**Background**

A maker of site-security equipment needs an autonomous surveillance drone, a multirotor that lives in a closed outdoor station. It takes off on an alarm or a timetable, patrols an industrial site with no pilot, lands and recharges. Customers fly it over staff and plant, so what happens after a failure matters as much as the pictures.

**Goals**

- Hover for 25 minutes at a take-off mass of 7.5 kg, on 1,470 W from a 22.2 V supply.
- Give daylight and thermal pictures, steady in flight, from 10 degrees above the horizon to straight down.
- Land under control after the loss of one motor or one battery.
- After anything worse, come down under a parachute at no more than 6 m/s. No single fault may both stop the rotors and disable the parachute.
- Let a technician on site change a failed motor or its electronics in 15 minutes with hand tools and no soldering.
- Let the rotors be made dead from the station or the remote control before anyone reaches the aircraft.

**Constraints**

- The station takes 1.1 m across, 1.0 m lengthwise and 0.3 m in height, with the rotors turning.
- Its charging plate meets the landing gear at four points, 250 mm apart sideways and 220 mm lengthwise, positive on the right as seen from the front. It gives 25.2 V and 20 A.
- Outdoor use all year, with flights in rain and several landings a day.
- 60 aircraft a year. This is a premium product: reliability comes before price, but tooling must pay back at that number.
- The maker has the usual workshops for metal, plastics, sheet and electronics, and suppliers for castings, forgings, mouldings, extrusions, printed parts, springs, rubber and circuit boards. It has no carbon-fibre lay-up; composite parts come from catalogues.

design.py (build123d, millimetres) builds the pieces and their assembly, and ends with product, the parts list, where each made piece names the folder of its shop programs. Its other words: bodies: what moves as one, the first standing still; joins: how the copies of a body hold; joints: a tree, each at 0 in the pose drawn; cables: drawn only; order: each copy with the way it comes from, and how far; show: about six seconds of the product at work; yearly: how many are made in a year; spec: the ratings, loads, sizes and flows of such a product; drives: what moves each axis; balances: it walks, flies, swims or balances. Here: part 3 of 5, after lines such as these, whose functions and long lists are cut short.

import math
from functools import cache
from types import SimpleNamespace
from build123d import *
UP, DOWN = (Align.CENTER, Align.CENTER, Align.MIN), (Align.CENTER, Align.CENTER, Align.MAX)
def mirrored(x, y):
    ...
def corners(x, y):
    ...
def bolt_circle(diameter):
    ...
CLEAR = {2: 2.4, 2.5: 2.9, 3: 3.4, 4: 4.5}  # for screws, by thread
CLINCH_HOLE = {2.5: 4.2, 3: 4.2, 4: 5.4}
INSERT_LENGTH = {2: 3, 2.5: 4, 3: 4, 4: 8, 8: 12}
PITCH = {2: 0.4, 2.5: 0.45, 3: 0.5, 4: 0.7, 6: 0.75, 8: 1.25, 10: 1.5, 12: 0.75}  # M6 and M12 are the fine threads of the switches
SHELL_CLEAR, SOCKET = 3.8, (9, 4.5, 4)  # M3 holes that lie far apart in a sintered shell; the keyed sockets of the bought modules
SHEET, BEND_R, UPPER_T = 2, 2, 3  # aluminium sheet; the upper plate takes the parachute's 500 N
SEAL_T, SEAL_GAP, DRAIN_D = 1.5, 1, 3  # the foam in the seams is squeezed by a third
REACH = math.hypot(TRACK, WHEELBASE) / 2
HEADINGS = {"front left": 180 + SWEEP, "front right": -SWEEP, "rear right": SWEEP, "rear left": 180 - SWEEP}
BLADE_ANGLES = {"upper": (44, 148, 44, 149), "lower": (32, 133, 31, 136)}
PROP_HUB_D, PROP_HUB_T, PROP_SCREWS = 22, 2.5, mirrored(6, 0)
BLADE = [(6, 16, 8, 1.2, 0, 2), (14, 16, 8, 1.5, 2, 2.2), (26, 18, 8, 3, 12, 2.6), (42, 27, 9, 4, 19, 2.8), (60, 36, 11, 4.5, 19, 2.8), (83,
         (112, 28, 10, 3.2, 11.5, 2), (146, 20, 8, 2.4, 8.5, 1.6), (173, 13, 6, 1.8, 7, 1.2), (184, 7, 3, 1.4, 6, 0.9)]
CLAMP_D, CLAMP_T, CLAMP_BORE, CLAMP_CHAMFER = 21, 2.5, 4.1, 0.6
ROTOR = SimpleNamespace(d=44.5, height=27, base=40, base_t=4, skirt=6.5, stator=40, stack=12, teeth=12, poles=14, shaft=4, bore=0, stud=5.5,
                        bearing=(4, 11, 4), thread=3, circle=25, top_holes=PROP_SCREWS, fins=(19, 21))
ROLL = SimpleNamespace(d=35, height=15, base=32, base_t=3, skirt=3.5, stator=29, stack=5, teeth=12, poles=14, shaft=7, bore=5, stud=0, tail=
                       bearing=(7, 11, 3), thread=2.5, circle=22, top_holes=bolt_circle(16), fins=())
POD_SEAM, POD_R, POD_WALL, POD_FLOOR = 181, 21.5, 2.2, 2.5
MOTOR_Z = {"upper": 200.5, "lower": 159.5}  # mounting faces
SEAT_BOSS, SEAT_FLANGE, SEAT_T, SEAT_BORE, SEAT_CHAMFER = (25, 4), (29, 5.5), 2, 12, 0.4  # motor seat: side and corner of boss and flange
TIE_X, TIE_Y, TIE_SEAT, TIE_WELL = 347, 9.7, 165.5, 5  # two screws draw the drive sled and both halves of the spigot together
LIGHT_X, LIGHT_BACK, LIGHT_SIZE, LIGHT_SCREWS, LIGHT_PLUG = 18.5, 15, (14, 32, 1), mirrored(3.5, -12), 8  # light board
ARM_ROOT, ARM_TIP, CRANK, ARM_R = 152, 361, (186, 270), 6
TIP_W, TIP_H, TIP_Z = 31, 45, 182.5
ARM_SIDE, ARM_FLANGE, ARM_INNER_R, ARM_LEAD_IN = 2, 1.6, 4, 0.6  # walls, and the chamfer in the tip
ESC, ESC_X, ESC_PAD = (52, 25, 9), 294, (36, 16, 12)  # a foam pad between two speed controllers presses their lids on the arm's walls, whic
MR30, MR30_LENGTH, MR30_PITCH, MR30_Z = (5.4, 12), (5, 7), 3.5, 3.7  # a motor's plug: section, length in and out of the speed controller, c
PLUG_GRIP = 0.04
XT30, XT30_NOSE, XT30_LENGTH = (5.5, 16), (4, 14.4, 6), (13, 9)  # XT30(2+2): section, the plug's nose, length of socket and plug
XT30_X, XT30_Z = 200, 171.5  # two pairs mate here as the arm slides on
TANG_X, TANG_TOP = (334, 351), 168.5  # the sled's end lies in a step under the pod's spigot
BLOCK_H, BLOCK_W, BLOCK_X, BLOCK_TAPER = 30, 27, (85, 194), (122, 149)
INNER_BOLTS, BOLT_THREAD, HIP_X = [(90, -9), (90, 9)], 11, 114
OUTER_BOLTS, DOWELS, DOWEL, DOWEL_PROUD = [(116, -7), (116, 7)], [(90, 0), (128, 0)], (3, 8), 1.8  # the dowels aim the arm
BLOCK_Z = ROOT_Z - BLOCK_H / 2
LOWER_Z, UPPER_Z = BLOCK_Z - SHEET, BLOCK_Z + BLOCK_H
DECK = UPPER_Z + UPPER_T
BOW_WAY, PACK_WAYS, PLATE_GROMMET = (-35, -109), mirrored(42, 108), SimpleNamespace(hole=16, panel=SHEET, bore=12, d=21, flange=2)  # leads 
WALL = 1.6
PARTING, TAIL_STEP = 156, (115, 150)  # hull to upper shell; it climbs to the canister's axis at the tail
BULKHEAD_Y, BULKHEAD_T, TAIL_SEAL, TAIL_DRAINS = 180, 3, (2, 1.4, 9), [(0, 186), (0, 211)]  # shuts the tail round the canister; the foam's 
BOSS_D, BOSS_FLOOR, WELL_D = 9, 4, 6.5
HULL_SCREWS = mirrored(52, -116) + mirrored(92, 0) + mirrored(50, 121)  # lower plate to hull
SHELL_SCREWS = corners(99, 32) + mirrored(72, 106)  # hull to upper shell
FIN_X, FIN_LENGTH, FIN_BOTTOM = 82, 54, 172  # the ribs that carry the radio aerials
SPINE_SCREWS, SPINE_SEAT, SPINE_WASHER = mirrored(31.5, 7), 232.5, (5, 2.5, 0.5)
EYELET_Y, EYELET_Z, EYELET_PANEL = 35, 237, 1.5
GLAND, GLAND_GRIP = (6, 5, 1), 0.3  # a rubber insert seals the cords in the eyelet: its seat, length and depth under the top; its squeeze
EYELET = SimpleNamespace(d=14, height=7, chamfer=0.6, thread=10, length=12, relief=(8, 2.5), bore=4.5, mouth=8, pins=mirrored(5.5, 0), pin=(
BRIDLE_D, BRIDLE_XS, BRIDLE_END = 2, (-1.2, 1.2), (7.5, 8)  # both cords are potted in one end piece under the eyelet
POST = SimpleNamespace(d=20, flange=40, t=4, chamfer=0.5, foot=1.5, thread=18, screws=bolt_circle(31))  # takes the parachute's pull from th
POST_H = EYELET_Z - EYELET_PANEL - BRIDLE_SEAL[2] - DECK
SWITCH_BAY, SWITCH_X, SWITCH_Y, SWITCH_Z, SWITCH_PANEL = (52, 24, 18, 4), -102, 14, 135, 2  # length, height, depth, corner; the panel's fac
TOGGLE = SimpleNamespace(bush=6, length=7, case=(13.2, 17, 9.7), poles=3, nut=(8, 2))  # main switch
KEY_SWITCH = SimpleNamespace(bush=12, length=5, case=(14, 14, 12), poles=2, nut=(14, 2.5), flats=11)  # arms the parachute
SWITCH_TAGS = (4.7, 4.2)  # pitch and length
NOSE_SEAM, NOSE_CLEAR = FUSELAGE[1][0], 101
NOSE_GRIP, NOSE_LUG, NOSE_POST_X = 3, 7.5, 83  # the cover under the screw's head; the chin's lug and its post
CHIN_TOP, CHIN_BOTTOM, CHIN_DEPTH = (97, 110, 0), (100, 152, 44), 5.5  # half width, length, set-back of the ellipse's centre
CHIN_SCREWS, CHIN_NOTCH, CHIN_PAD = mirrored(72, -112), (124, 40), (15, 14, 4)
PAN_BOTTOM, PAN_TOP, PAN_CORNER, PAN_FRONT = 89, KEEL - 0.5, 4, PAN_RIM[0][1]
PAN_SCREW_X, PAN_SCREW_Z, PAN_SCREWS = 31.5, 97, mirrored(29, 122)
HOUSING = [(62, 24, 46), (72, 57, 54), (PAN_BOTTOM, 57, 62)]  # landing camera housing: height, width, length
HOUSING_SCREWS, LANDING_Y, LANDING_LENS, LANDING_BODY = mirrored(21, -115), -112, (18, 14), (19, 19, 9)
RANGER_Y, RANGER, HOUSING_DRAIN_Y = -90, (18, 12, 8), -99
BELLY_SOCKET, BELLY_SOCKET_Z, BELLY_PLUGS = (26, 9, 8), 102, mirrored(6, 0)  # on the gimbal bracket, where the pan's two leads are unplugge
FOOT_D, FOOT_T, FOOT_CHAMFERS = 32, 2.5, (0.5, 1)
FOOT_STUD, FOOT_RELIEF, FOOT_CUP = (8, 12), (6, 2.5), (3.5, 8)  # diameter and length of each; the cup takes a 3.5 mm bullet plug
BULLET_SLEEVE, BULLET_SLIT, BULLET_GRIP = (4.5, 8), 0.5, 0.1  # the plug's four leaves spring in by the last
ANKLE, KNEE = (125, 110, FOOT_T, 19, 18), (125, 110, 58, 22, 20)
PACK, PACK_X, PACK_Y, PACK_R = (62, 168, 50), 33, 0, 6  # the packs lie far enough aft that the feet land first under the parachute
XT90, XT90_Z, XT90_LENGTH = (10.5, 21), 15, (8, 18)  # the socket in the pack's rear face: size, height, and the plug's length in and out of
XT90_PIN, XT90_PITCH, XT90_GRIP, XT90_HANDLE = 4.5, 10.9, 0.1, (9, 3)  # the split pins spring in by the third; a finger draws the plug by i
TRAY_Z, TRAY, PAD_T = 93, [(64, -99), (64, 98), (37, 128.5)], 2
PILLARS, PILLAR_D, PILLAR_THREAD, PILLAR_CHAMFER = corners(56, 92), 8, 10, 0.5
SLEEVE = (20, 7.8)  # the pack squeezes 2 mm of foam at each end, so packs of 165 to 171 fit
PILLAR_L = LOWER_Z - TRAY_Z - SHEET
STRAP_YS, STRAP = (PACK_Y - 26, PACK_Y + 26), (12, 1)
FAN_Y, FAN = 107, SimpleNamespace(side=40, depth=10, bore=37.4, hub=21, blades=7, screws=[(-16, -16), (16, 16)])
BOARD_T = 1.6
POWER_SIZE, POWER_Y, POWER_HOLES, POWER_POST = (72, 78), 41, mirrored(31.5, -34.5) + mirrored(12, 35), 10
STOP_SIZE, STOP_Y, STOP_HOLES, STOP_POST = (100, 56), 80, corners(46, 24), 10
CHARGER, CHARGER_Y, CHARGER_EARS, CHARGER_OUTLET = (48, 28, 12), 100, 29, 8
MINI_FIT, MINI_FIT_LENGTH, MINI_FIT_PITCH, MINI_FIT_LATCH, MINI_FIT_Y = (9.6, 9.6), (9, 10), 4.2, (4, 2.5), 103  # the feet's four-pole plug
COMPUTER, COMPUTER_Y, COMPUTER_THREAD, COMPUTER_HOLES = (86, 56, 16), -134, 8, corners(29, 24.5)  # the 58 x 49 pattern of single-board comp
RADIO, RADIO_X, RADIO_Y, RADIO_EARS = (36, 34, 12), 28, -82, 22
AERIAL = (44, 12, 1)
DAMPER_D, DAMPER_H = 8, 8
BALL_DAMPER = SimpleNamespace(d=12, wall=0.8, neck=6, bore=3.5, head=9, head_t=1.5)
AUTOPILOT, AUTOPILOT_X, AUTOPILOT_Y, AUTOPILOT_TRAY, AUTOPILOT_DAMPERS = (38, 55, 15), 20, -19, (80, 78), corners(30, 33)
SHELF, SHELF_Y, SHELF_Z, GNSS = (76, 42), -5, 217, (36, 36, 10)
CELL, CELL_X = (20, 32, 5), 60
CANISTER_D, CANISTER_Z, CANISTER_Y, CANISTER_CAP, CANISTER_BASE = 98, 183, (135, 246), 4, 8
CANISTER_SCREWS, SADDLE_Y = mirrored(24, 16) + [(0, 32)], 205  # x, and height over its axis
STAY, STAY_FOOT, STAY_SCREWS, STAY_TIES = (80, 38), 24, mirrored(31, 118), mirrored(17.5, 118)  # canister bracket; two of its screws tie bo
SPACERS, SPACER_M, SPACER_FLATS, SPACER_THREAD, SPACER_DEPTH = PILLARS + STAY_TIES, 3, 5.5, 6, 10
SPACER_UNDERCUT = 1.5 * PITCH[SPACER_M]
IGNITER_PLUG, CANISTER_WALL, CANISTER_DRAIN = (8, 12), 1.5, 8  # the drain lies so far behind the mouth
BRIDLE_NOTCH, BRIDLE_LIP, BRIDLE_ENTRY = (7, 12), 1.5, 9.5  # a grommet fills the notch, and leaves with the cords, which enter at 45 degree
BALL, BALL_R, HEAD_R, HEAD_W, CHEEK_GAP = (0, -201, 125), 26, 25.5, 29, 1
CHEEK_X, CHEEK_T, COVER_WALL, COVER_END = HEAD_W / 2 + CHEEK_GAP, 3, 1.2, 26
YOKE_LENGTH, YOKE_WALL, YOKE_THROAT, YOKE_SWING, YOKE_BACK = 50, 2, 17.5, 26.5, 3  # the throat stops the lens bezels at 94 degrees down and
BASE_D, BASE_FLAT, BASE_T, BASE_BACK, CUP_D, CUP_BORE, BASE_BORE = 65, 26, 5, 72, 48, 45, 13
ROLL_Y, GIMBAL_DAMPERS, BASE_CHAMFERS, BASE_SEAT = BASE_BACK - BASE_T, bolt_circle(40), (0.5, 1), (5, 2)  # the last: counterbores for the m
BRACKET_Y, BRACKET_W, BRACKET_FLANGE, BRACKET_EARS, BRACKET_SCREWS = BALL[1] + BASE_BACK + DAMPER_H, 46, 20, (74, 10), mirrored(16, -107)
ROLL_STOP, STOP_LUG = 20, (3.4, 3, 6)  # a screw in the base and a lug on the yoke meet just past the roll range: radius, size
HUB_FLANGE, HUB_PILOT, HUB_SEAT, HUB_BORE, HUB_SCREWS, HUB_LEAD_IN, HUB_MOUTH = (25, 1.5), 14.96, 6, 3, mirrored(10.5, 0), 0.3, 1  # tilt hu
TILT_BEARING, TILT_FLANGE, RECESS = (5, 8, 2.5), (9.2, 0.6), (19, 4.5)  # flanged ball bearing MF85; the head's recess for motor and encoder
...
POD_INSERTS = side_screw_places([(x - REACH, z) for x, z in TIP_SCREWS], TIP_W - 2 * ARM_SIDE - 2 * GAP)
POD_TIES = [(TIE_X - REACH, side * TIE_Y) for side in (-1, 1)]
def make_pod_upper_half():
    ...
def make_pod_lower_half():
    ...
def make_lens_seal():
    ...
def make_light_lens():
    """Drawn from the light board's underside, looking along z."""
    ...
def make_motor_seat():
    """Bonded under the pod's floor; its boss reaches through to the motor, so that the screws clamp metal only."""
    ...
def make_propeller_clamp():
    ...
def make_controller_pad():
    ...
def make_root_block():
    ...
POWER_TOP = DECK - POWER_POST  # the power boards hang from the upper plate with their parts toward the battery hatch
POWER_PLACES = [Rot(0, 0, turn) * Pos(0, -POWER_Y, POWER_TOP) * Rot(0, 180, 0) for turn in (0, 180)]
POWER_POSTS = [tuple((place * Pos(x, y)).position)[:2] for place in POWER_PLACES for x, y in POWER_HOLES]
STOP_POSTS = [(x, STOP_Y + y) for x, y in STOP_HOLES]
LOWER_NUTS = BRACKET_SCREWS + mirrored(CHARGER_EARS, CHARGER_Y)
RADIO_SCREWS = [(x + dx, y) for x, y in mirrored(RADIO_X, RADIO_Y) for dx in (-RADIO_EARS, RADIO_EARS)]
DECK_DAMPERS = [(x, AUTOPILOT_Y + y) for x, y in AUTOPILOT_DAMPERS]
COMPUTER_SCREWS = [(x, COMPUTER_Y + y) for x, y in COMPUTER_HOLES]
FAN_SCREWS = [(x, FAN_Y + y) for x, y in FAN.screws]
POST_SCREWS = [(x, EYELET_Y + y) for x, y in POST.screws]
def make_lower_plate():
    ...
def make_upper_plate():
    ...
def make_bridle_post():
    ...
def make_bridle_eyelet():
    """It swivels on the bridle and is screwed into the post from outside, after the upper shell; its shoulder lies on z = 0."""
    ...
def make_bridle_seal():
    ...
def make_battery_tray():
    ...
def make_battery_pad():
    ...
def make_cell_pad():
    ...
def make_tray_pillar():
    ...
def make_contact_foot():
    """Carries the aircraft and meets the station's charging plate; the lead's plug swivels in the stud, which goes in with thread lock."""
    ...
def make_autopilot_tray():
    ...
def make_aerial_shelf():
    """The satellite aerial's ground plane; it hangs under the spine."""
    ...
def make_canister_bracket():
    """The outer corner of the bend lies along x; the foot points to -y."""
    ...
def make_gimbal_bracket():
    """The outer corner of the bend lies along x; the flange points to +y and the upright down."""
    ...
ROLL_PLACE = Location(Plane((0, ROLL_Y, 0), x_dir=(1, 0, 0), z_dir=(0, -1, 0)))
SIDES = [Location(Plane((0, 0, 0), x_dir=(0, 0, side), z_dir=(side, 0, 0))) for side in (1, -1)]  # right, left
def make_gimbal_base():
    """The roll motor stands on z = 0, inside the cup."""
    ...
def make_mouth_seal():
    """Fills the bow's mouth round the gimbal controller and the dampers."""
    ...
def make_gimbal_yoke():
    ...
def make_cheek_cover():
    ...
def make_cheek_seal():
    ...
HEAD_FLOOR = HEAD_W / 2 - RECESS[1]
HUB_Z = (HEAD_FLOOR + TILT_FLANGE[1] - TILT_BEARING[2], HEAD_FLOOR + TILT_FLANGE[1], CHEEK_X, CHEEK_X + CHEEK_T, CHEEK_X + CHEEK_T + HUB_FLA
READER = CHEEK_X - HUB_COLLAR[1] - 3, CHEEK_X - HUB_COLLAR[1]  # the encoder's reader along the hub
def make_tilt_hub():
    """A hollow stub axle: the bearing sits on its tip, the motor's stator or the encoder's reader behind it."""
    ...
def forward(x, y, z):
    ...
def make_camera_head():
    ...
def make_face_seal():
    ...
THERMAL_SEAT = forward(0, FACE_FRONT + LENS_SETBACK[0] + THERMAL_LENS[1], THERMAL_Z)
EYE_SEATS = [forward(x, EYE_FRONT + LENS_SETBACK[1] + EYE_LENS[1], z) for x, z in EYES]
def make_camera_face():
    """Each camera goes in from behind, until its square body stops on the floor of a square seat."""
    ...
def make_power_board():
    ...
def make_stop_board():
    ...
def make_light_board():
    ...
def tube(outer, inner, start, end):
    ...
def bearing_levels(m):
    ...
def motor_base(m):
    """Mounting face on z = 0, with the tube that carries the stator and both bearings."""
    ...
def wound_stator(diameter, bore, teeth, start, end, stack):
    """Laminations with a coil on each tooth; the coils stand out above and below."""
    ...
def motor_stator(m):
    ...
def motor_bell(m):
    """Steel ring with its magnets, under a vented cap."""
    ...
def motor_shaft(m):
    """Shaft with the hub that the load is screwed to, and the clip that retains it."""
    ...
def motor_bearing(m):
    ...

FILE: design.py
def make_propeller(hand):
    """The hub's underside lies on z = 0; hand 1 lifts when it turns anticlockwise."""
    with BuildPart() as blade:
        for radius, chord, ahead, above, angle, thickness in BLADE:
            with BuildSketch(Plane.YZ.offset(radius) * Pos(ahead, above) * Rot(0, 0, angle)):
                camber = 0.04 * chord * (angle > 5)
                with BuildLine():
                    Spline((-chord, 0.2), (-0.7 * chord, 0.35 * thickness + 0.8 * camber), (-0.3 * chord, thickness / 2 + camber), (-0.06 * chord, 0.3 * thickness + 0.3 * camber), (0, 0))
                    Spline((0, 0), (-0.06 * chord, 0.3 * camber - 0.3 * thickness), (-0.3 * chord, camber - thickness / 2), (-0.7 * chord, 0.8 * camber - 0.35 * thickness), (-chord, -0.2))
                    Line((-chord, -0.2), (-chord, 0.2))
                make_face()
        loft()
    with BuildPart() as propeller:
        Cylinder(PROP_HUB_D / 2, PROP_HUB_T, align=UP)
        with PolarLocations(0, 2):
            add(blade.part if hand > 0 else blade.part.mirror(Plane.XZ))
        Cylinder(ROTOR.shaft / 2 + 0.02, 3 * PROP_HUB_T, mode=Mode.SUBTRACT)
        with Locations(PROP_SCREWS):
            Cylinder(1.6, 3 * PROP_HUB_T, mode=Mode.SUBTRACT)
    return propeller.part


def make_tilt_bearing(ring):
    bore, outer, width = TILT_BEARING
    with BuildPart() as part:
        if ring == "inner":
            add(tube(bore + 1.2, bore, 0, width))
            chamfer(part.edges().filter_by(GeomType.CIRCLE).group_by(SortBy.RADIUS)[0], 0.15)
        else:
            add([tube(outer, bore + 1.3, 0, width), tube(TILT_FLANGE[0], outer, width - TILT_FLANGE[1], width)])
    return part.part


def case(size, corner=2, fins=0, ears=0):
    """A cased module that stands on z = 0, with cooling fins on top and two ears if it has them."""
    with BuildPart() as unit:
        with BuildSketch():
            RectangleRounded(*size[:2], corner)
        extrude(amount=size[2])
        chamfer(unit.edges().group_by(Axis.Z)[-1], min(size[2] / 5, 0.8))
        if fins:
            with Locations((0, 0, size[2])):
                with GridLocations(0, (size[1] - 4) / fins, 1, fins):
                    Box(size[0] - 14, 1.6, size[2] / 4, align=DOWN, mode=Mode.SUBTRACT)
        if ears:
            with BuildSketch():
                SlotCenterToCenter(2 * ears, 8)
                holes(mirrored(ears, 0), CLEAR[3])
            extrude(amount=SHEET)
    return unit.part


def socketed(body, places):
    """A module with keyed sockets sunk into it."""
    with BuildPart() as unit:
        add(body)
        with Locations(places):
            Box(*SOCKET, align=DOWN, mode=Mode.SUBTRACT)
            with Locations((0, SOCKET[1] / 2, 0)):
                Box(3, 1.6, SOCKET[2], align=DOWN, mode=Mode.SUBTRACT)
    return unit.part


def end_sockets(xs, y, z):
    return [Location(Plane((x, y, z), x_dir=(math.copysign(1, -y), 0, 0), z_dir=(0, y, 0))) for x in xs]


def side_sockets(x, ys, z):
    return [Location(Plane((side * x, y, z), x_dir=(0, side, 0), z_dir=(side, 0, 0))) for side in (-1, 1) for y in ys]


def make_computer():
    with BuildPart() as unit:
        add(socketed(case(COMPUTER, 3, fins=10), end_sockets((-32, -19, -6, 6, 19, 32), -COMPUTER[1] / 2, 8) + side_sockets(COMPUTER[0] / 2, (-14, 0), 8)))
        with Locations(COMPUTER_HOLES):
            Cylinder(3 / 2, COMPUTER_THREAD, align=UP, mode=Mode.SUBTRACT)
    return unit.part


PACK_SOCKET = Location(Plane((0, PACK[1] / 2, XT90_Z), x_dir=(-1, 0, 0), z_dir=(0, 1, 0)))

XT90_PINS = [(0, side * XT90_PITCH / 2, -XT90_LENGTH[0]) for side in (-1, 1)]


def keyed_body(section, inside, outside):
    """A plug's body on both sides of z = 0; two bevelled corners key it."""
    with BuildPart() as body:
        with BuildSketch(Plane.XY.offset(-inside)) as outline:
            Rectangle(*section[:2])
            chamfer(outline.vertices().group_by(Axis.Y)[0], 0.3 * section[0])
        extrude(amount=inside + outside)
    return body.part


def make_pack():
    with BuildPart() as pack:
        Box(*PACK, align=UP)
        fillet(pack.edges(), PACK_R)
        with Locations(PACK_SOCKET):
            add(keyed_body(XT90, XT90_LENGTH[0], 0), mode=Mode.SUBTRACT)
            with Locations(XT90_PINS):
                Cylinder(XT90_PIN / 2, XT90_LENGTH[0] - 1, align=UP)
    return pack.part


def make_pack_plug():
    with BuildPart() as plug:
        add(keyed_body(XT90, *XT90_LENGTH))
        chamfer(plug.faces().sort_by(Axis.Z)[0].edges(), 0.5)
        with Locations(XT90_PINS):
            Cylinder((XT90_PIN - XT90_GRIP) / 2, XT90_LENGTH[0], align=UP, mode=Mode.SUBTRACT)
        with Locations((0, -XT90[1] / 2, XT90_LENGTH[1])):
            Box(XT90[0], 2 * XT90_HANDLE[0], XT90_HANDLE[1], align=DOWN)
    return plug.part


ESC_SOCKET, ESC_INLET = (Location(Plane((end * ESC[0] / 2, 0, MR30_Z), x_dir=(0, 0, 1), z_dir=(end, 0, 0))) for end in (1, -1))


def make_speed_controller():
    with BuildPart() as unit:
        add(case(ESC))
        with Locations(ESC_SOCKET):
            add(keyed_body(MR30, MR30_LENGTH[0], 0), mode=Mode.SUBTRACT)
        with Locations(ESC_INLET):
            add(keyed_body(XT30_NOSE, XT30_NOSE[2], 0), mode=Mode.SUBTRACT)
    return unit.part


def make_phase_plug():
    with BuildPart() as plug:
        add(keyed_body([size + PLUG_GRIP for size in MR30], *MR30_LENGTH))
        chamfer(plug.faces().sort_by(Axis.Z)[0].edges(), 0.4)
    return plug.part


def make_arm_socket():
    with BuildPart() as socket:
        Box(*XT30, XT30_LENGTH[0], align=DOWN)
        add(keyed_body(XT30_NOSE, XT30_NOSE[2], 0), mode=Mode.SUBTRACT)
    return socket.part


def make_arm_plug(grip=0.0):
    with BuildPart() as plug:
        add(keyed_body([size + grip for size in XT30_NOSE], XT30_NOSE[2], 0))
        chamfer(plug.faces().sort_by(Axis.Z)[0].edges(), 0.5)
        Box(*XT30, XT30_LENGTH[1], align=UP)
    return plug.part


def make_dock_plug():
    """The sleeve stands on z = 0, and the split pin points down."""
    r, length = (FOOT_CUP[0] + BULLET_GRIP) / 2, FOOT_CUP[1] - 1
    with BuildPart() as plug:
        add(turned([(0, 0), (r - BULLET_SLIT, 0), (r - BULLET_SLIT, -length), (r - 0.3, -length), (r, 0.8 - length), (r, 0), (BULLET_SLEEVE[0] / 2, 0), (BULLET_SLEEVE[0] / 2, BULLET_SLEEVE[1]), (0, BULLET_SLEEVE[1])]))
        with Locations([Rot(0, 0, turn) for turn in (0, 90)]):
            Box(BULLET_SLEEVE[0], BULLET_SLIT, length, align=DOWN, mode=Mode.SUBTRACT)
    return plug.part


CHARGER_SOCKET = Pos(0, CHARGER_Y - MINI_FIT_Y, CHARGER[2])


def make_charger():
    with BuildPart() as unit:
        add(socketed(case(CHARGER, 2, fins=6, ears=CHARGER_EARS), side_sockets(CHARGER[0] / 2, [-CHARGER_OUTLET], 6)))
        with Locations(CHARGER_SOCKET):
            add(keyed_body(MINI_FIT, MINI_FIT_LENGTH[0], 0), mode=Mode.SUBTRACT)
    return unit.part


def make_charge_plug():
    with BuildPart() as plug:
        add(keyed_body([size + PLUG_GRIP for size in MINI_FIT], *MINI_FIT_LENGTH))
        chamfer(plug.faces().sort_by(Axis.Z)[0].edges(), 0.5)
        with Locations((0, MINI_FIT[1] / 2, 0)):  # its latch
            Box(*MINI_FIT_LATCH, MINI_FIT_LENGTH[1], align=(Align.CENTER, Align.MIN, Align.MIN))
    return plug.part


def make_gimbal_controller():
    """It lies on the back of the gimbal base."""
    back = -BASE_T - CONTROLLER[2]
    with BuildPart() as unit:
        add(tube(*CONTROLLER[:2], back, -BASE_T))
        with Locations((*BASE_WAY, -BASE_T)):
            Box(*CONTROLLER_NOTCH, CONTROLLER[2], align=DOWN, mode=Mode.SUBTRACT)
        with Locations((0, -CONTROLLER_SOCKET_R, back)):
            Box(*CONTROLLER_SOCKET, align=DOWN)
    return unit.part


def make_strap():
    width, low = 2 * PACK_X + PACK[0], TRAY_Z
    height = SHEET + PAD_T + PACK[2]
    with BuildPart() as strap:
        with BuildSketch(Plane.XZ):
            with Locations((0, low + height / 2)):
                inside = Rectangle(width, height, mode=Mode.PRIVATE)
            inside = inside.face().fillet_2d(PACK_R, inside.vertices().group_by(Axis.Y)[-1])
            offset(inside, STRAP[1])
            add(inside, mode=Mode.SUBTRACT)
        extrude(amount=STRAP[0] / 2, both=True)
    return strap.part

def make_damper():
    with BuildPart() as damper:
        add(turned([(0, -5), (1.5, -5), (1.5, 0), (DAMPER_D / 2, 0), (DAMPER_D / 2, 1.5), (DAMPER_D / 2 - 0.8, DAMPER_H / 2), (DAMPER_D / 2, DAMPER_H - 1.5),
                    (DAMPER_D / 2, DAMPER_H), (1.5, DAMPER_H), (1.5, DAMPER_H - 5), (0, DAMPER_H - 5)]))
    return damper.part


def make_autopilot_damper():
    """A hollow ball with a neck and a head at each end, which are pulled through the plates."""
    b, low, high = BALL_DAMPER, -UPPER_T, DAMPER_H + SHEET
    with BuildPart() as hollow:
        Sphere(b.d / 2 - b.wall)
        Box(b.d, b.d, DAMPER_H - 2 * b.wall, mode=Mode.INTERSECT)
    with BuildPart() as damper:
        with Locations((0, 0, DAMPER_H / 2)):
            Sphere(b.d / 2)
            Box(2 * b.d, 2 * b.d, DAMPER_H, mode=Mode.INTERSECT)
        add(turned([(0, low - b.head_t), (b.neck / 2, low - b.head_t), (b.head / 2, low), (b.neck / 2, low), (b.neck / 2, high), (b.head / 2, high), (b.neck / 2, high + b.head_t), (0, high + b.head_t)]))
        Hole(b.bore / 2)
        with Locations((0, 0, DAMPER_H / 2)):
            add(hollow.part, mode=Mode.SUBTRACT)
    return damper.part


def make_frame_spacer():
    with BuildPart() as spacer:
        Cylinder(0.59 * SPACER_FLATS, BLOCK_H, align=UP)
        chamfer(spacer.edges().filter_by(GeomType.CIRCLE), 0.08 * SPACER_FLATS)  # turned ends, which cut the hexagon's corners
        with BuildSketch():
            RegularPolygon(SPACER_FLATS / 2, 6, major_radius=False, rotation=30)
        extrude(amount=BLOCK_H, mode=Mode.INTERSECT)
        with Locations((0, 0, BLOCK_H)):
            Cylinder(SPACER_M / 2, SPACER_DEPTH, align=DOWN, mode=Mode.SUBTRACT)
        Cylinder(SPACER_M / 2 - 0.65 * PITCH[SPACER_M], SPACER_UNDERCUT, align=DOWN)
        with Locations((0, 0, -SPACER_UNDERCUT)):
            Cylinder(SPACER_M / 2, SPACER_THREAD - SPACER_UNDERCUT, align=DOWN)
        chamfer(spacer.edges().group_by(Axis.Z)[0], 0.6 * PITCH[SPACER_M])
    return spacer.part


def make_dowel():
    with BuildPart() as dowel:
        Cylinder(DOWEL[0] / 2, DOWEL[1], align=UP)
        chamfer(dowel.edges().filter_by(GeomType.CIRCLE), 0.3)
    return dowel.part


def make_fan_frame():
    with BuildPart() as frame:
        with BuildSketch():
            RectangleRounded(FAN.side, FAN.side, 3.4)
            Circle(FAN.bore / 2, mode=Mode.SUBTRACT)
            holes(corners(*FAN.screws[1]), 3.5)
        extrude(amount=FAN.depth)
        Cylinder(FAN.hub / 2, 2, align=UP)
        with PolarLocations(FAN.bore / 2 - 4, 3, 90):
            Box(10, 3.8, 2, align=UP)
    return frame.part


def make_fan_impeller():
    with BuildPart() as impeller:
        with Locations((0, 0, 2)):
            Cylinder(FAN.hub / 2, FAN.depth - 2.5, align=UP)
        with PolarLocations(13.5, FAN.blades):
            with Locations((0, 0, 6)):
                Box(8.5, 9, 0.8, rotation=(38, 0, 0))
    return impeller.part


def make_canister():
    length = CANISTER_Y[1] - CANISTER_Y[0]
    with BuildPart() as canister:
        Cylinder(CANISTER_D / 2, length, align=UP)
        with Locations((0, 0, CANISTER_BASE + 1)):
            Cylinder(CANISTER_D / 2 - CANISTER_WALL, length, align=UP, mode=Mode.SUBTRACT)
        with Locations(CANISTER_SCREWS):
            Cylinder(4 / 2, CANISTER_BASE + 0.6, align=UP, mode=Mode.SUBTRACT)
        with Locations((0, CANISTER_SCREWS[0][1])):  # the igniter's socket
            Cylinder(IGNITER_PLUG[0] / 2, SOCKET[2], align=UP, mode=Mode.SUBTRACT)
        with Locations((0, CANISTER_D / 2, length)):  # the bridle enters under the cap
            Box(BRIDLE_NOTCH[0], 4 * CANISTER_WALL, BRIDLE_NOTCH[1], align=DOWN, mode=Mode.SUBTRACT)
        with Locations(facing((0, -CANISTER_D / 2, length - CANISTER_DRAIN), (0, -1, 0))):
            Cylinder(DRAIN_D / 2, 4 * CANISTER_WALL, mode=Mode.SUBTRACT)
    return canister.part


def make_bridle_grommet():
    """Moulded on the cords; z = 0 is the canister's mouth, where the cap holds it in its notch."""
    width, length = BRIDLE_NOTCH
    with BuildPart() as grommet:
        for bore, outside, lip in ((CANISTER_D - 2 * CANISTER_WALL, CANISTER_D, 0), (CANISTER_D, CANISTER_D + 2 * BRIDLE_LIP, BRIDLE_LIP)):
            with BuildSketch():
                Circle(outside / 2)
                Circle(bore / 2, mode=Mode.SUBTRACT)
                Rectangle(width + 2 * lip, CANISTER_D, align=(Align.CENTER, Align.MIN), mode=Mode.INTERSECT)
            extrude(amount=-length - lip)
        with Locations([facing((x, CANISTER_D / 2, -BRIDLE_ENTRY), (0, 1, -1)) for x in BRIDLE_XS]):
            Cylinder(BRIDLE_D / 2, length, mode=Mode.SUBTRACT)
    return grommet.part


def make_bridle_gland():
    with BuildPart() as gland:
        Cylinder(GLAND[0] / 2 + GLAND_GRIP, GLAND[1], align=DOWN)
        with Locations([(x, 0) for x in BRIDLE_XS]):
            Hole(BRIDLE_D / 2)
    return gland.part


def make_igniter_plug():
    with BuildPart() as plug:
        Cylinder(IGNITER_PLUG[0] / 2, IGNITER_PLUG[1], align=DOWN)
        chamfer(plug.edges().group_by(Axis.Z)[0], 1.5)
    return plug.part


def make_canister_cap():
    r = CANISTER_D / 2
    return turned([(0, 1.5), (r - 3, 1.5), (r - 3, -5), (r - 1.5, -5), (r - 1.5, 0), (r + 0.6, 0), (r + 0.6, CANISTER_CAP - 1), (r - 1, CANISTER_CAP), (0, CANISTER_CAP)])


def make_gas_generator():
    """The pyrotechnic cartridge, with the piston plate that pushes the canopy out."""
    return turned([(0, 0), (12, 0), (12, 14), (CANISTER_D / 2 - 1.6, 14), (CANISTER_D / 2 - 1.6, 16), (0, 16)])


def make_canopy():
    with BuildPart() as canopy:
        Cylinder(CANISTER_D / 2 - 2, CANISTER_Y[1] - CANISTER_Y[0] - CANISTER_BASE - 23, align=UP)
        fillet(canopy.edges().filter_by(GeomType.CIRCLE), 6)
    return canopy.part


def make_grommet(g):
    with BuildPart() as grommet:
        add(turned([(g.bore / 2, g.flange), (g.d / 2, g.flange), (g.d / 2, 0), (g.hole / 2, 0), (g.hole / 2, -g.panel), (g.d / 2, -g.panel),
                    (g.d / 2, -g.panel - g.flange), (g.bore / 2, -g.panel - g.flange)]))
        fillet(grommet.edges().filter_by(GeomType.CIRCLE).group_by(SortBy.RADIUS)[-1], 0.4 * g.flange)
    return grommet.part


def switch_body(s):
    """The bush passes the panel, whose face is z = 0; the case and its tags lie behind it."""
    with BuildPart() as body:
        with Locations((0, 0, -SWITCH_PANEL)):
            Cylinder(s.bush / 2, SWITCH_PANEL + s.length, align=UP)
            Box(*s.case, align=DOWN)
            with GridLocations(SWITCH_TAGS[0], SWITCH_TAGS[0], 3, s.poles):
                Box(0.8, 2, s.case[2] + SWITCH_TAGS[1], align=DOWN)
    return body.part


def make_main_switch():
    with BuildPart() as switch:
        add([switch_body(TOGGLE), turned([(0, TOGGLE.length), (1.2, TOGGLE.length), (1.5, 16.5), (0.8, 17.5), (0, 17.5)])])
    return switch.part


def make_arming_switch():
    with BuildPart() as switch:
        add(switch_body(KEY_SWITCH))
        with Locations(at_height(mirrored(KEY_SWITCH.flats / 2 + 1, 0), -SWITCH_PANEL)):
            Box(2, KEY_SWITCH.bush, SWITCH_PANEL + KEY_SWITCH.length, align=UP, mode=Mode.SUBTRACT)
        with Locations((0, 0, KEY_SWITCH.length)):  # keyhole
            Box(5, 1.5, KEY_SWITCH.length, align=DOWN, mode=Mode.SUBTRACT)
    return switch.part


def make_switch_nut(s):
    with BuildPart() as nut:
        with BuildSketch():
            RegularPolygon(s.nut[0] / 2, 6, major_radius=False)
            Circle(s.bush / 2, mode=Mode.SUBTRACT)
        extrude(amount=s.nut[1])
    return nut.part


def lens_barrel(diameter, length):
    """A camera in a round barrel, looking along +z from z = 0."""
    r = diameter / 2
    return turned([(0, 0), (r, 0), (r, length), (0.8 * r, length), (0.75 * r, length - 1), (0.4 * r, length - 0.5), (0, length - 0.4)])


def camera_module(body, lens):
    """A square body behind z = 0, and its lens ahead."""
    with BuildPart() as camera:
        with BuildSketch():
            RectangleRounded(body[0], body[0], 0.8)
        extrude(amount=-body[1])
        add(lens_barrel(*lens))
    return camera.part


def make_landing_camera():
    with BuildPart() as camera:
        Box(*LANDING_BODY, align=DOWN)
        add(lens_barrel(*LANDING_LENS))
        add(tube(LANDING_LENS[0] + 1, LANDING_LENS[0] - 1, LANDING_LENS[1] - 4.5, LANDING_LENS[1] - 2), mode=Mode.SUBTRACT)
    return camera.part


def make_range_finder():
    with BuildPart() as unit:
        Box(*RANGER, align=UP)
        with Locations(mirrored(3.5, 0)):
            Cylinder(2.8, 1, align=UP, mode=Mode.SUBTRACT)
    return unit.part


HEADS = {"ISO7380": {2.5: (4.7, 1.4, 1.5), 3: (5.7, 1.65, 2), 4: (7.6, 2.2, 2.5)}, "ISO4762": {2: (3.8, 2, 1.5), 2.5: (4.5, 2.5, 2), 3: (5.5, 3, 2.5)}, "ISO10642": {3: (6.72, 1.86, 2)}, "ISO7045": {2: (4, 1.6, 1.3)}}


@cache
def make_screw(standard, thread, length):
    """The origin is the middle of the face that bears on the work, or of a countersunk head's top; the shank points to -z."""
    across, height, key = HEADS[standard][thread]
    r, top = thread / 2, 0 if standard == "ISO10642" else height
    with BuildPart() as part:
        with BuildSketch(Plane.XZ):
            with BuildLine():
                Polyline((0, top), (0, -length), (0.76 * r, -length), (r, 0.24 * r - length), (r, top - height), (across / 2, 0))
                if standard == "ISO10642":
                    Line((across / 2, 0), (0, 0))
                elif standard == "ISO4762":
                    Polyline((across / 2, 0), (across / 2, 0.9 * top), (across / 2 - 0.1 * top, top), (0, top))
                else:
                    rim, crown = (0.15, 0.22) if standard == "ISO7380" else (0.45, 0.3)
                    Line((across / 2, 0), (across / 2, rim * top))
                    RadiusArc((across / 2, rim * top), (crown * across, top), -across / 2)
                    Line((crown * across, top), (0, top))
            make_face()
        revolve(axis=Axis.Z)
        with BuildSketch(Plane.XY.offset(top)):
            RegularPolygon(key / 2, 6, major_radius=False)
        extrude(amount=-0.6 * height, mode=Mode.SUBTRACT)
    return part.part


def make_insert(thread):
    return tube(thread + 1, thread, -INSERT_LENGTH[thread], 0)


def make_clinch_nut(thread):
    across, height = (7.9, 2) if thread == 4 else (6.3, 1.5)
    return turned([(thread / 2, -0.9), (CLINCH_HOLE[thread] / 2, -0.9), (CLINCH_HOLE[thread] / 2, 0), (across / 2, 0), (across / 2, height), (thread / 2, height)])


# ---- Where everything stands

FLIP = Rot(180, 0, 0)
ARMS = [Rot(0, 0, heading) for heading in HEADINGS.values()]
QUADRANTS, LEGS = [(-1, -1), (1, -1), (1, 1), (-1, 1)], ["Leg A-1", "Leg B-1", "Leg A-2", "Leg B-2"]
FEET = [(x * ANKLE[0], y * ANKLE[1]) for x, y in QUADRANTS]
PODS = [arm * Pos(REACH, 0, 0) for arm in ARMS]
ROTORS = [(f"{corner} {level} rotor", level, k) for level in MOTOR_Z for k, corner in enumerate(HEADINGS)]
MOTORS = [PODS[k] * Pos(0, 0, MOTOR_Z[level]) * (FLIP if level == "lower" else Pos()) for _, level, k in ROTORS]
BELLS = [Pos(motor.position) * Rot(0, 0, BLADE_ANGLES[level][k]) * (FLIP if level == "lower" else Pos()) for motor, (_, level, k) in zip(MOTORS, ROTORS)]
CLAMPS = [bell * Pos(0, 0, ROTOR.height + PROP_HUB_T) for bell in BELLS]
ESC_Y = TIP_W / 2 - ARM_SIDE - ESC[2]
CONTROLLERS = [arm * Location(Plane((ESC_X, side * ESC_Y, TIP_Z), x_dir=(1, 0, 0), z_dir=(0, side, 0))) for arm in ARMS for side in (1, -1)]
ARM_PLUGS = [arm * across_arm(XT30_X, side * XT30[0] / 2, XT30_Z) * Rot(0, 0, turn) for arm in ARMS for side, turn in ((1, 0), (-1, 180))]  # keyed opposite ways
CHARGER_PLACE = Pos(0, CHARGER_Y, LOWER_Z) * FLIP
POST_TOP = Pos(0, EYELET_Y, DECK + POST_H)
GIMBAL = Pos(BALL)
ROLL_MOTOR = GIMBAL * ROLL_PLACE
TILT_SIDES = [GIMBAL * side for side in SIDES]
TILT_BEARINGS = [side * Pos(0, 0, HUB_Z[0] - deeper) for side, deeper in zip(TILT_SIDES, (0, TILT_FLOAT))]
CANISTER = Location(Plane((0, CANISTER_Y[0], CANISTER_Z), x_dir=(-1, 0, 0), z_dir=(0, 1, 0)))
CHIN_FLOOR = nose_plane(PARTING - CHIN_DEPTH).location
PACK_Z, AUTOPILOT_Z = TRAY_Z + SHEET + PAD_T, DECK + DAMPER_H + SHEET


def upright(points, z):
    return [Pos(x, y, z) for x, y in points]


def hanging(points, z):
    return [Pos(x, y, z) * FLIP for x, y in points]


def each(places, spots):
    return [place * spot for place in places for spot in spots]


def copies(places, part):
    return [place * part for place in places]


def chin_places(points, z):
    return [CHIN_FLOOR * Pos(x, y - NOSE_SEAM, z) for x, y in points]


MOTOR_SCREWS = each(MOTORS, hanging(bolt_circle(ROTOR.circle), -POD_FLOOR - SEAT_T))
GIMBAL_MOUNTS = each([ROLL_MOTOR], hanging(GIMBAL_DAMPERS, -BASE_T))
# Fasteners by their place of use: standard, thread, length, places. All countersunk screws are alike, and the other lengths of one thread and head lie 4 mm or more apart
SCREWS = {
    "Motor screw, thread lock": ("ISO4762", 3, 8, MOTOR_SCREWS),
    "Propeller screw, thread lock": ("ISO10642", 3, 8, each(CLAMPS, upright(PROP_SCREWS, CLAMP_T))),
    "Arm screw, thread lock": ("ISO10642", 3, 8, each(ARMS, ROOT_SCREW_PLACES)),
    "Pod screw, thread lock": ("ISO10642", 3, 8, each(ARMS, TIP_SCREW_PLACES)),
    "Spigot screw, thread lock": ("ISO4762", 2.5, 20, each(PODS, hanging(POD_TIES, TIE_SEAT))),
    "Light board screw, thread lock": ("ISO7045", 2, 4, each(each(PODS, [LIGHT_PLACE]), upright(LIGHT_SCREWS, LIGHT_SIZE[2]))),
    "Lower frame screw, thread lock": ("ISO7380", 4, 10, hanging(on_arms(INNER_BOLTS), LOWER_Z)),
    "Upper frame screw, thread lock": ("ISO7380", 4, 10, upright(on_arms(INNER_BOLTS), DECK)),
    "Leg bolt, thread lock": ("ISO7380", 4, 40, upright(on_arms(OUTER_BOLTS), DECK)),
    "Spacer screw, thread lock": ("ISO7380", 3, 10, upright(PILLARS, DECK)),
    "Tie screw, thread lock": ("ISO7380", 3, 10, upright(STAY_TIES, DECK + SHEET)),
    "Post screw, thread lock": ("ISO7380", 4, 10, upright(POST_SCREWS, DECK + POST.t)),
    "Tray screw, thread lock": ("ISO7380", 3, 10, hanging(PILLARS, TRAY_Z)),
    "Hull screw, thread lock": ("ISO7380", 3, 6, upright(HULL_SCREWS, BLOCK_Z)),
    "Shell screw, thread lock": ("ISO7380", 3, 10, hanging(SHELL_SCREWS, PARTING - BOSS_FLOOR)),
    "Chin screw, thread lock": ("ISO7380", 3, 10, chin_places(CHIN_SCREWS, CHIN_PAD[2])),
    "Housing screw, thread lock": ("ISO7380", 3, 6, upright(HOUSING_SCREWS, PAN_BOTTOM + WALL)),
    "Nose screw, thread lock": ("ISO7380", 2.5, 6, nose_screw_places()),
    "Spine screw, thread lock": ("ISO7380", 2.5, 20, upright(SPINE_SCREWS, SPINE_SEAT + SPINE_WASHER[2])),
    "Pan screw, thread lock": ("ISO7380", 2.5, 10, pan_screw_places(PAN_FRONT) + hanging(PAN_SCREWS, PAN_BOTTOM)),
    "Power board screw, thread lock": ("ISO7380", 3, 6, hanging(POWER_POSTS, POWER_TOP - BOARD_T)),
    "Stop board screw, thread lock": ("ISO7380", 3, 6, upright(STOP_POSTS, UPPER_Z + STOP_POST + BOARD_T)),
    "Charger screw, thread lock": ("ISO7380", 3, 6, hanging(mirrored(CHARGER_EARS, CHARGER_Y), LOWER_Z - SHEET)),
    "Computer screw, thread lock": ("ISO7380", 3, 10, upright(COMPUTER_SCREWS, DECK)),
    "Radio screw, thread lock": ("ISO7380", 3, 10, upright(RADIO_SCREWS, DECK + SHEET)),
    "Fan screw, thread lock": ("ISO7380", 3, 14, upright(FAN_SCREWS, TRAY_Z + SHEET + FAN.depth)),
    "Canister screw, thread lock": ("ISO7380", 4, 10, each([CANISTER], hanging(CANISTER_SCREWS, -SHEET))),
    "Canister bracket screw, thread lock": ("ISO7380", 4, 10, upright(STAY_SCREWS, DECK + SHEET)),
    "Gimbal bracket screw, thread lock": ("ISO7380", 3, 6, hanging(BRACKET_SCREWS, LOWER_Z - SHEET)),
    "Gimbal damper screw, thread lock": ("ISO7380", 3, 6, each(GIMBAL_MOUNTS, [Pos(0, 0, DAMPER_H + SHEET)])),
    "Roll motor screw, thread lock": ("ISO7380", 2.5, 6, each([ROLL_MOTOR], hanging(bolt_circle(ROLL.circle), BASE_SEAT[1] - BASE_T))),
    "Roll stop screw, thread lock": ("ISO7380", 3, 20, each([ROLL_MOTOR], hanging([(ROLL_STOP, 0)], -BASE_T))),
    "Yoke screw, thread lock": ("ISO7380", 2.5, 6, each([ROLL_MOTOR], upright(ROLL.top_holes, ROLL.height + YOKE_BACK))),
    "Tilt hub screw, thread lock": ("ISO7045", 2, 4, each(TILT_SIDES, upright(HUB_SCREWS, HUB_Z[-1]))),
    "Camera face screw, thread lock": ("ISO4762", 2, 8, each([GIMBAL], [forward(x, FACE_Y - 2, z) for x, z in FACE_SCREWS])),
}
# Heat-set inserts and self-clinching nuts: thread, places, and the copy that holds each
INSERTS = {
    "Pod insert": (3, each(PODS, POD_INSERTS), [f"Pod {half} half-{k}" for k in range(1, 5) for half in ("lower", "lower", "upper", "upper")]),
    "Spigot insert": (2.5, each(PODS, hanging(POD_TIES, POD_SEAM)), [f"Pod upper half-{k}" for k in range(1, 5) for _ in POD_TIES]),
    "Light insert": (2, each(each(PODS, [LIGHT_PLACE]), upright(LIGHT_SCREWS, 0)), [f"Pod lower half-{k}" for k in range(1, 5) for _ in LIGHT_SCREWS]),
    "Leg insert": (4, upright(on_arms(OUTER_BOLTS), LOWER_Z), [leg for leg in LEGS for _ in OUTER_BOLTS]),
    "Foot insert": (8, hanging(FEET, FOOT_T), LEGS),
    "Hull insert": (3, upright(HULL_SCREWS, LOWER_Z) + chin_places(CHIN_SCREWS, 0), ["Hull-1"] * 8),
    "Shell insert": (3, hanging(SHELL_SCREWS, PARTING), ["Upper shell-1"] * 6),
    "Chin insert": (2.5, nose_screw_places(NOSE_GRIP), ["Chin fairing-1"] * 2),
    "Yoke insert": (2, each(TILT_SIDES, upright(HUB_SCREWS, HUB_Z[-2])), ["Gimbal yoke-1"] * 4),
    "Housing insert": (3, upright(HOUSING_SCREWS, PAN_BOTTOM), ["Landing camera housing-1"] * 2),
}
CLINCH_NUTS = {
    "Clinch nut M2.5": (2.5, hanging(SPINE_SCREWS, SHELF_Z) + [place * FLIP for place in pan_screw_places(BRACKET_Y + SHEET)] + upright(PAN_SCREWS, TRAY_Z + SHEET),
                        ["Aerial shelf-1"] * 2 + ["Gimbal bracket-1"] * 2 + ["Battery tray-1"] * 2),
    "Clinch nut M3": (3, upright(LOWER_NUTS, BLOCK_Z) + hanging(RADIO_SCREWS, UPPER_Z) + hanging(FAN_SCREWS, TRAY_Z) + hanging(STAY_TIES, LOWER_Z),
                      ["Lower plate-1"] * 4 + ["Upper plate-1"] * 4 + ["Battery tray-1"] * 2 + ["Lower plate-1"] * 2),
    "Clinch nut M4": (4, hanging(STAY_SCREWS + POST_SCREWS, UPPER_Z), ["Upper plate-1"] * 6),
}


def screws(name):
    *size, places = SCREWS[name]
    return copies(places, make_screw(*size))


def inserts(name):
    return copies(INSERTS[name][1], make_insert(INSERTS[name][0]))


def clinch_nuts(name):
    return copies(CLINCH_NUTS[name][1], make_clinch_nut(CLINCH_NUTS[name][0]))


if __name__ == "__main__":
    radio = socketed(case(RADIO, 2, fins=6, ears=RADIO_EARS), end_sockets((-11, 0, 11), RADIO[1] / 2, 5))
    aerial = case(AERIAL, 1)
    eye = camera_module(EYE, EYE_LENS)
    tilt_ring = tube(RECESS[0], TILT_STATOR + 0.5, HEAD_FLOOR + RECESS_STEP[1], HEAD_W / 2)
    assembly = Compound(children=[
        Pos(0, 0, LOWER_Z) * make_lower_plate(),  # Lower plate-1
        Pos(0, 0, UPPER_Z) * make_upper_plate(),  # Upper plate-1
        *copies(each(ARMS, [Pos(0, 0, BLOCK_Z)]), make_root_block()),  # Root block
        *copies(upright(on_arms(DOWELS), BLOCK_Z - DOWEL_PROUD), make_dowel()),  # Dowel
        *copies(upright(SPACERS, BLOCK_Z), make_frame_spacer()),  # Frame spacer
        make_hull(),  # Hull-1
        seam_seals()[0],  # Front left seam seal-1
        seam_seals()[1],  # Left seam seal-1
        seam_seals()[2],  # Rear left seam seal-1
        seam_seals()[3],  # Front right seam seal-1
        seam_seals()[4],  # Right seam seal-1
        seam_seals()[5],  # Rear right seam seal-1
        make_upper_shell(),  # Upper shell-1
        make_nose_seal(),  # Nose seal-1
        *copies(upright(SPINE_SCREWS, SPINE_SEAT), tube(*SPINE_WASHER[:2], 0, SPINE_WASHER[2])),  # Spine washer
        make_nose_cover(),  # Nose cover-1
        make_chin_fairing(),  # Chin fairing-1
        make_belly_pan(),  # Belly pan-1
        make_landing_camera_housing(),  # Landing camera housing-1
        *copies([Rot(0, 0, 180), Pos()], make_leg_a()),  # Leg A
        *copies([Rot(0, 0, 180), Pos()], make_leg_b()),  # Leg B
        *copies(upright(FEET, 0), make_contact_foot()),  # Contact foot
        *copies(upright(FEET, FOOT_T + FOOT_STUD[1]), make_dock_plug()),  # Dock plug
        *copies(ARMS, make_arm()),  # Arm
        *copies(each(ARMS, [across_arm(ARM_ROOT - SEAL_T)]), make_root_seal()),  # Root seal
        *copies(ARMS, make_drive_sled()),  # Drive sled
        *copies(each(ARMS, [across_arm(TANG_X[0], 0, TIP_Z)]), make_tip_seal()),  # Tip seal
        *copies(ARM_PLUGS, make_arm_plug()),  # Arm plug
        *copies(ARM_PLUGS, make_arm_socket()),  # Arm socket
        *copies(CONTROLLERS, make_speed_controller()),  # Speed controller
        *copies(each(CONTROLLERS, [ESC_SOCKET]), make_phase_plug()),  # Phase plug
        *copies(each(CONTROLLERS, [ESC_INLET]), make_arm_plug(PLUG_GRIP)),  # Controller plug
        *copies(each(CONTROLLERS[::2], [Pos(0, 0, -ESC_Y - ESC_PAD[2] / 2)]), make_controller_pad()),  # Controller pad
        *copies(PODS, make_pod_upper_half()),  # Pod upper half
        *copies(PODS, make_pod_lower_half()),  # Pod lower half
        *copies(each(PODS, [LIGHT_PLACE]), make_light_board()),  # Light board
        *copies(each(PODS, [LIGHT_PLACE]), make_light_lens()),  # Light lens
        *copies(PODS, make_lens_seal()),  # Lens seal
        *copies(each(MOTORS[:4], [Pos(0, 0, -POD_FLOOR)]), make_lead_seal()),  # Lead seal
        *copies(MOTORS, make_motor_seat()),  # Motor seat
        *copies(MOTORS, motor_base(ROTOR)),  # Motor base
        *copies(MOTORS, motor_stator(ROTOR)),  # Motor stator
        *copies(each(MOTORS, [Pos(0, 0, z) for z in bearing_levels(ROTOR)]), motor_bearing(ROTOR)),  # Motor bearing
        *copies(BELLS, motor_bell(ROTOR)),  # Motor bell
        *copies(BELLS, motor_shaft(ROTOR)),  # Motor shaft
        *copies(each(BELLS[:4], [Pos(0, 0, ROTOR.height)]), make_propeller(1)),  # Upper propeller
        *copies(each(CLAMPS[4:], [FLIP]), make_propeller(-1)),  # Lower propeller
        *copies(CLAMPS, make_propeller_clamp()),  # Propeller clamp
        *copies(upright(PILLARS, TRAY_Z + SHEET), make_tray_pillar()),  # Tray pillar
        *copies(upright(PILLARS, TRAY_Z + SHEET), tube(*SLEEVE, 1, PILLAR_L - 1)),  # Pillar sleeve
        Pos(0, 0, TRAY_Z) * make_battery_tray(),  # Battery tray-1
        Pos(0, 0, TRAY_Z + SHEET) * make_battery_pad(),  # Battery pad-1
        *copies(upright(mirrored(PACK_X, PACK_Y), PACK_Z), make_pack()),  # Battery pack
        *copies(each(upright(mirrored(PACK_X, PACK_Y), PACK_Z), [PACK_SOCKET]), make_pack_plug()),  # Pack plug
        *copies([Pos(0, y, 0) for y in STRAP_YS], make_strap()),  # Battery strap
        Pos(0, FAN_Y, TRAY_Z + SHEET) * make_fan_frame(),  # Cooling fan frame-1
        Pos(0, FAN_Y, TRAY_Z + SHEET) * make_fan_impeller(),  # Cooling fan impeller-1
        *copies(POWER_PLACES, make_power_board()),  # Power board
        *copies(hanging(POWER_POSTS, DECK), tube(CLINCH_HOLE[3], 3, 0, POWER_POST)),  # Power board standoff
        Pos(0, STOP_Y, UPPER_Z + STOP_POST) * make_stop_board(),  # Stop board-1
        *copies(upright(STOP_POSTS, UPPER_Z), tube(CLINCH_HOLE[3], 3, 0, STOP_POST)),  # Stop board standoff
        Pos(CELL_X, 0, DECK) * make_cell_pad(),  # Cell pad-1
        Pos(CELL_X, 0, DECK + PAD_T) * case(CELL, 1),  # Backup cell-1
        SWITCHES[0] * make_main_switch(),  # Main switch-1
        SWITCHES[0] * make_switch_nut(TOGGLE),  # Main switch nut-1
        SWITCHES[1] * make_arming_switch(),  # Arming switch-1
        SWITCHES[1] * make_switch_nut(KEY_SWITCH),  # Arming switch nut-1
        CHARGER_PLACE * make_charger(),  # Charge module-1
        CHARGER_PLACE * CHARGER_SOCKET * make_charge_plug(),  # Charge plug-1
        Pos(0, COMPUTER_Y, UPPER_Z) * FLIP * make_computer(),  # Mission computer-1
        Pos(-RADIO_X, RADIO_Y, DECK) * radio,  # Radio-1
        Pos(RADIO_X, RADIO_Y, DECK) * radio,  # Modem-1
        *copies([Location(Plane((side * FIN_X, 0, FIN_BOTTOM + AERIAL[1] / 2 + 1), x_dir=(0, 1, 0), z_dir=(-side, 0, 0))) for side in (-1, 1)], aerial),  # Radio aerial
        *copies(chin_places(mirrored(24, -180), WALL), aerial),  # Modem aerial
        *copies(GIMBAL_MOUNTS, make_damper()),  # Damper
        *copies(upright(DECK_DAMPERS, DECK), make_autopilot_damper()),  # Autopilot damper

        Pos(0, AUTOPILOT_Y, DECK + DAMPER_H) * make_autopilot_tray(),  # Autopilot tray-1
        *copies(upright(mirrored(AUTOPILOT_X, AUTOPILOT_Y), AUTOPILOT_Z), socketed(case(AUTOPILOT, 3), [*end_sockets((-11, 0, 11), AUTOPILOT[1] / 2, 8), *end_sockets((-11, 0, 11), -AUTOPILOT[1] / 2, 8)])),  # Autopilot
        Pos(0, 0, SHELF_Z) * make_aerial_shelf(),  # Aerial shelf-1
        Pos(0, SHELF_Y, SHELF_Z + SHEET) * socketed(case(GNSS, 6), end_sockets((0,), -GNSS[1] / 2, 5)),  # Satellite aerial-1
        Pos(0, LANDING_Y, HOUSING[0][0] + WALL) * FLIP * make_landing_camera(),  # Landing camera-1
        Pos(0, RANGER_Y, HOUSING[0][0] + WALL) * make_range_finder(),  # Range finder-1
        Pos(0, CANISTER_Y[0], DECK) * make_canister_bracket(),  # Canister bracket-1
        CANISTER * make_canister(),  # Parachute canister-1
        CANISTER * Pos(0, 0, BULKHEAD_Y - CANISTER_Y[0]) * tube(CANISTER_D + 2 * TAIL_SEAL[0], CANISTER_D, -TAIL_SEAL[2] / 2, TAIL_SEAL[2] / 2),  # Tail seal-1
        CANISTER * Pos(0, 0, CANISTER_Y[1] - CANISTER_Y[0]) * make_canister_cap(),  # Parachute cap-1
        CANISTER * Pos(0, 0, CANISTER_Y[1] - CANISTER_Y[0]) * make_bridle_grommet(),  # Bridle grommet-1
        CANISTER * Pos(0, 0, CANISTER_BASE + 1) * make_gas_generator(),  # Parachute launcher-1
        CANISTER * Pos(0, 0, CANISTER_BASE + 17) * make_canopy(),  # Parachute canopy-1
        CANISTER * Pos(0, CANISTER_SCREWS[0][1], SOCKET[2]) * make_igniter_plug(),  # Igniter plug-1
        Pos(0, EYELET_Y, DECK) * make_bridle_post(),  # Bridle post-1
        POST_TOP * make_bridle_seal(),  # Bridle seal-1
        POST_TOP * make_bridle_eyelet(),  # Bridle eyelet-1
        POST_TOP * Pos(0, 0, EYELET.height - GLAND[2]) * make_bridle_gland(),  # Bridle gland-1
        POST_TOP * tube(BRIDLE_END[0], EYELET.bore, -EYELET.length - BRIDLE_END[1], -EYELET.length),  # Bridle end-1
        *copies(upright([BOW_WAY, *PACK_WAYS], BLOCK_Z), make_grommet(PLATE_GROMMET)),  # Plate grommet
        Pos(0, BRACKET_Y, LOWER_Z) * make_gimbal_bracket(),  # Gimbal bracket-1
        ROLL_MOTOR * Pos(0, 0, -BASE_T) * FLIP * make_mouth_seal(),  # Mouth seal-1
        Pos(0, BRACKET_Y + SHEET, BELLY_SOCKET_Z) * Rot(-90, 0, 0) * socketed(case(BELLY_SOCKET, 1), upright(BELLY_PLUGS, BELLY_SOCKET[2])),  # Belly socket-1
        ROLL_MOTOR * make_gimbal_base(),  # Gimbal base-1
        ROLL_MOTOR * motor_base(ROLL),  # Roll motor base-1
        ROLL_MOTOR * motor_stator(ROLL),  # Roll motor stator-1
        *copies(each([ROLL_MOTOR], [Pos(0, 0, z) for z in bearing_levels(ROLL)]), motor_bearing(ROLL)),  # Roll motor bearing
        ROLL_MOTOR * motor_bell(ROLL),  # Roll motor bell-1
        ROLL_MOTOR * motor_shaft(ROLL),  # Roll motor shaft-1
        ROLL_MOTOR * tube(BASE_BORE - 2, ROLL.shaft, 0.3 - ROLL.tail, -1),  # Roll encoder ring-1
        ROLL_MOTOR * make_gimbal_controller(),  # Gimbal controller-1
        GIMBAL * make_gimbal_yoke(),  # Gimbal yoke-1
        *copies([GIMBAL, GIMBAL * Rot(0, 180, 0)], make_cheek_cover()),  # Cheek cover
        *copies(each(TILT_SIDES, [Pos(0, 0, CHEEK_X - SEAL_T)]), make_cheek_seal()),  # Cheek seal
        *copies(TILT_SIDES, make_tilt_hub()),  # Tilt hub
        *copies(each(TILT_SIDES, upright(HUB_WAYS[:1], 0)), tube(*LEAD_SLEEVE, HUB_Z[2], HUB_Z[4] + 0.3)),  # Lead sleeve
        *copies(TILT_BEARINGS, make_tilt_bearing("inner")),  # Tilt bearing inner ring
        *copies(TILT_BEARINGS, make_tilt_bearing("outer")),  # Tilt bearing outer ring
        TILT_SIDES[0] * wound_stator(TILT_STATOR, HUB_SEAT + BOND, 9, *TILT_STACK, 3),  # Tilt motor stator-1
        TILT_SIDES[0] * tilt_ring,  # Tilt motor rotor-1
        TILT_SIDES[1] * tube(TILT_STATOR, HUB_SEAT + BOND, *READER),  # Tilt encoder reader-1
        TILT_SIDES[1] * tilt_ring,  # Tilt encoder ring-1
        GIMBAL * make_camera_head(),  # Camera head-1
        GIMBAL * make_camera_face(),  # Camera face-1
        GIMBAL * forward(0, FLAT_Y, 0) * make_face_seal(),  # Face seal-1
        GIMBAL * THERMAL_SEAT * camera_module(THERMAL, THERMAL_LENS),  # Thermal camera-1
        GIMBAL * EYE_SEATS[0] * eye,  # Wide camera-1
        GIMBAL * EYE_SEATS[1] * eye,  # Zoom camera-1
        GIMBAL * forward(0, FLAT_Y + POCKET[2], 0) * case(CAMERA_BOARD, POCKET_R),  # Camera board-1
        *screws("Motor screw, thread lock"),  # Motor screw, thread lock
        *screws("Propeller screw, thread lock"),  # Propeller screw, thread lock
        *screws("Arm screw, thread lock"),  # Arm screw, thread lock
        *screws("Pod screw, thread lock"),  # Pod screw, thread lock
        *screws("Spigot screw, thread lock"),  # Spigot screw, thread lock
        *screws("Light board screw, thread lock"),  # Light board screw, thread lock
        *screws("Lower frame screw, thread lock"),  # Lower frame screw, thread lock
        *screws("Upper frame screw, thread lock"),  # Upper frame screw, thread lock
        *screws("Leg bolt, thread lock"),  # Leg bolt, thread lock
        *screws("Spacer screw, thread lock"),  # Spacer screw, thread lock
        *screws("Tie screw, thread lock"),  # Tie screw, thread lock
        *screws("Post screw, thread lock"),  # Post screw, thread lock
        *screws("Tray screw, thread lock"),  # Tray screw, thread lock
        *screws("Hull screw, thread lock"),  # Hull screw, thread lock
        *screws("Shell screw, thread lock"),  # Shell screw, thread lock
        *screws("Chin screw, thread lock"),  # Chin screw, thread lock
        *screws("Housing screw, thread lock"),  # Housing screw, thread lock
        *screws("Nose screw, thread lock"),  # Nose screw, thread lock
        *screws("Spine screw, thread lock"),  # Spine screw, thread lock
        *screws("Pan screw, thread lock"),  # Pan screw, thread lock
        *screws("Power board screw, thread lock"),  # Power board screw, thread lock
        *screws("Stop board screw, thread lock"),  # Stop board screw, thread lock
        *screws("Charger screw, thread lock"),  # Charger screw, thread lock
        *screws("Computer screw, thread lock"),  # Computer screw, thread lock
        *screws("Radio screw, thread lock"),  # Radio screw, thread lock
        *screws("Fan screw, thread lock"),  # Fan screw, thread lock
        *screws("Canister screw, thread lock"),  # Canister screw, thread lock
        *screws("Canister bracket screw, thread lock"),  # Canister bracket screw, thread lock
        *screws("Gimbal bracket screw, thread lock"),  # Gimbal bracket screw, thread lock
        *screws("Gimbal damper screw, thread lock"),  # Gimbal damper screw, thread lock
        *screws("Roll motor screw, thread lock"),  # Roll motor screw, thread lock
        *screws("Roll stop screw, thread lock"),  # Roll stop screw, thread lock
        *screws("Yoke screw, thread lock"),  # Yoke screw, thread lock
        *screws("Tilt hub screw, thread lock"),  # Tilt hub screw, thread lock
        *screws("Camera face screw, thread lock"),  # Camera face screw, thread lock
        *inserts("Pod insert"),  # Pod insert
        *inserts("Spigot insert"),  # Spigot insert
        *inserts("Light insert"),  # Light insert
        *inserts("Leg insert"),  # Leg insert
        *inserts("Foot insert"),  # Foot insert
        *inserts("Hull insert"),  # Hull insert
        *inserts("Shell insert"),  # Shell insert
        *inserts("Chin insert"),  # Chin insert
        *inserts("Yoke insert"),  # Yoke insert
        *inserts("Housing insert"),  # Housing insert
        *clinch_nuts("Clinch nut M2.5"),  # Clinch nut M2.5
        *clinch_nuts("Clinch nut M3"),  # Clinch nut M3
        *clinch_nuts("Clinch nut M4"),  # Clinch nut M4
    ])


# ---- Cables


def lead(d, finish, points, body="frame", place=Pos()):
    """A cable along straight runs between points, bent round each of them on a radius of four diameters where there is room."""
    points = [(place * Pos(point)).position for point in points]
    runs = [b - a for a, b in zip(points, points[1:])]
    reach = [0, *(4 * d * math.tan(math.radians(a.get_angle(b)) / 2) for a, b in zip(runs, runs[1:])), 0]
    room = [min(1, run.length / max(a + b, 1e-6)) for run, a, b in zip(runs, reach, reach[1:])]
    reach = [0, *(r * min(a, b) for r, a, b in zip(reach[1:], room, room[1:])), 0]
    through = []
    for k, run in enumerate(runs):
        for point in (points[k] + run.normalized() * reach[k], points[k + 1] - run.normalized() * reach[k + 1]):
            if not through or (point - Vector(through[-1][1])).length > 0.8:
                through.append([body, [round(v, 2) for v in point], [round(v, 3) for v in run.normalized()]])
    return {"d": d, "finish": f"{finish} rubber", "through": through}


def spliced(*parts):
    """One cable from stretches that lie on different bodies."""
    return {**parts[0], "through": [point for part in parts for point in part["through"]]}


def along(k, x, y, z):
    """A point of arm k in the aircraft's frame."""
    return tuple((ARMS[k] * Pos(x, y, z)).position)


def hop(start, height, *rest):
    """Out of an upright plug, up to a height, and on."""
    return [start, (*start[:2], height), *rest]


POLES = ((1, "red"), (-1, "black"))
BOARD_FACE, STOP_TOP = POWER_TOP - BOARD_T, UPPER_Z + STOP_POST + BOARD_T
OUTLET_Z, BOARD_EDGE = BOARD_FACE - 2.6, POWER_SIZE[0] / 2 - 1
UNDER_Z, TWEEN_Z, RADIO_Z, PILOT_Z, LOFT_Z = 157, UPPER_Z - 8, DECK + 5, AUTOPILOT_Z + 8, STOP_TOP + 17  # small leads run at these heights
LANE_X, RISER_Y, TAIL_GAP = 37, 42, 132  # beside the power boards, up between their plugs, and down behind the lower plate
COMPUTER_REAR, COMPUTER_SIDE, RADIO_REAR = COMPUTER_Y + COMPUTER[1] / 2 - SOCKET[2], COMPUTER[0] / 2 - SOCKET[2], RADIO_Y + RADIO[1] / 2 - SOCKET[2]
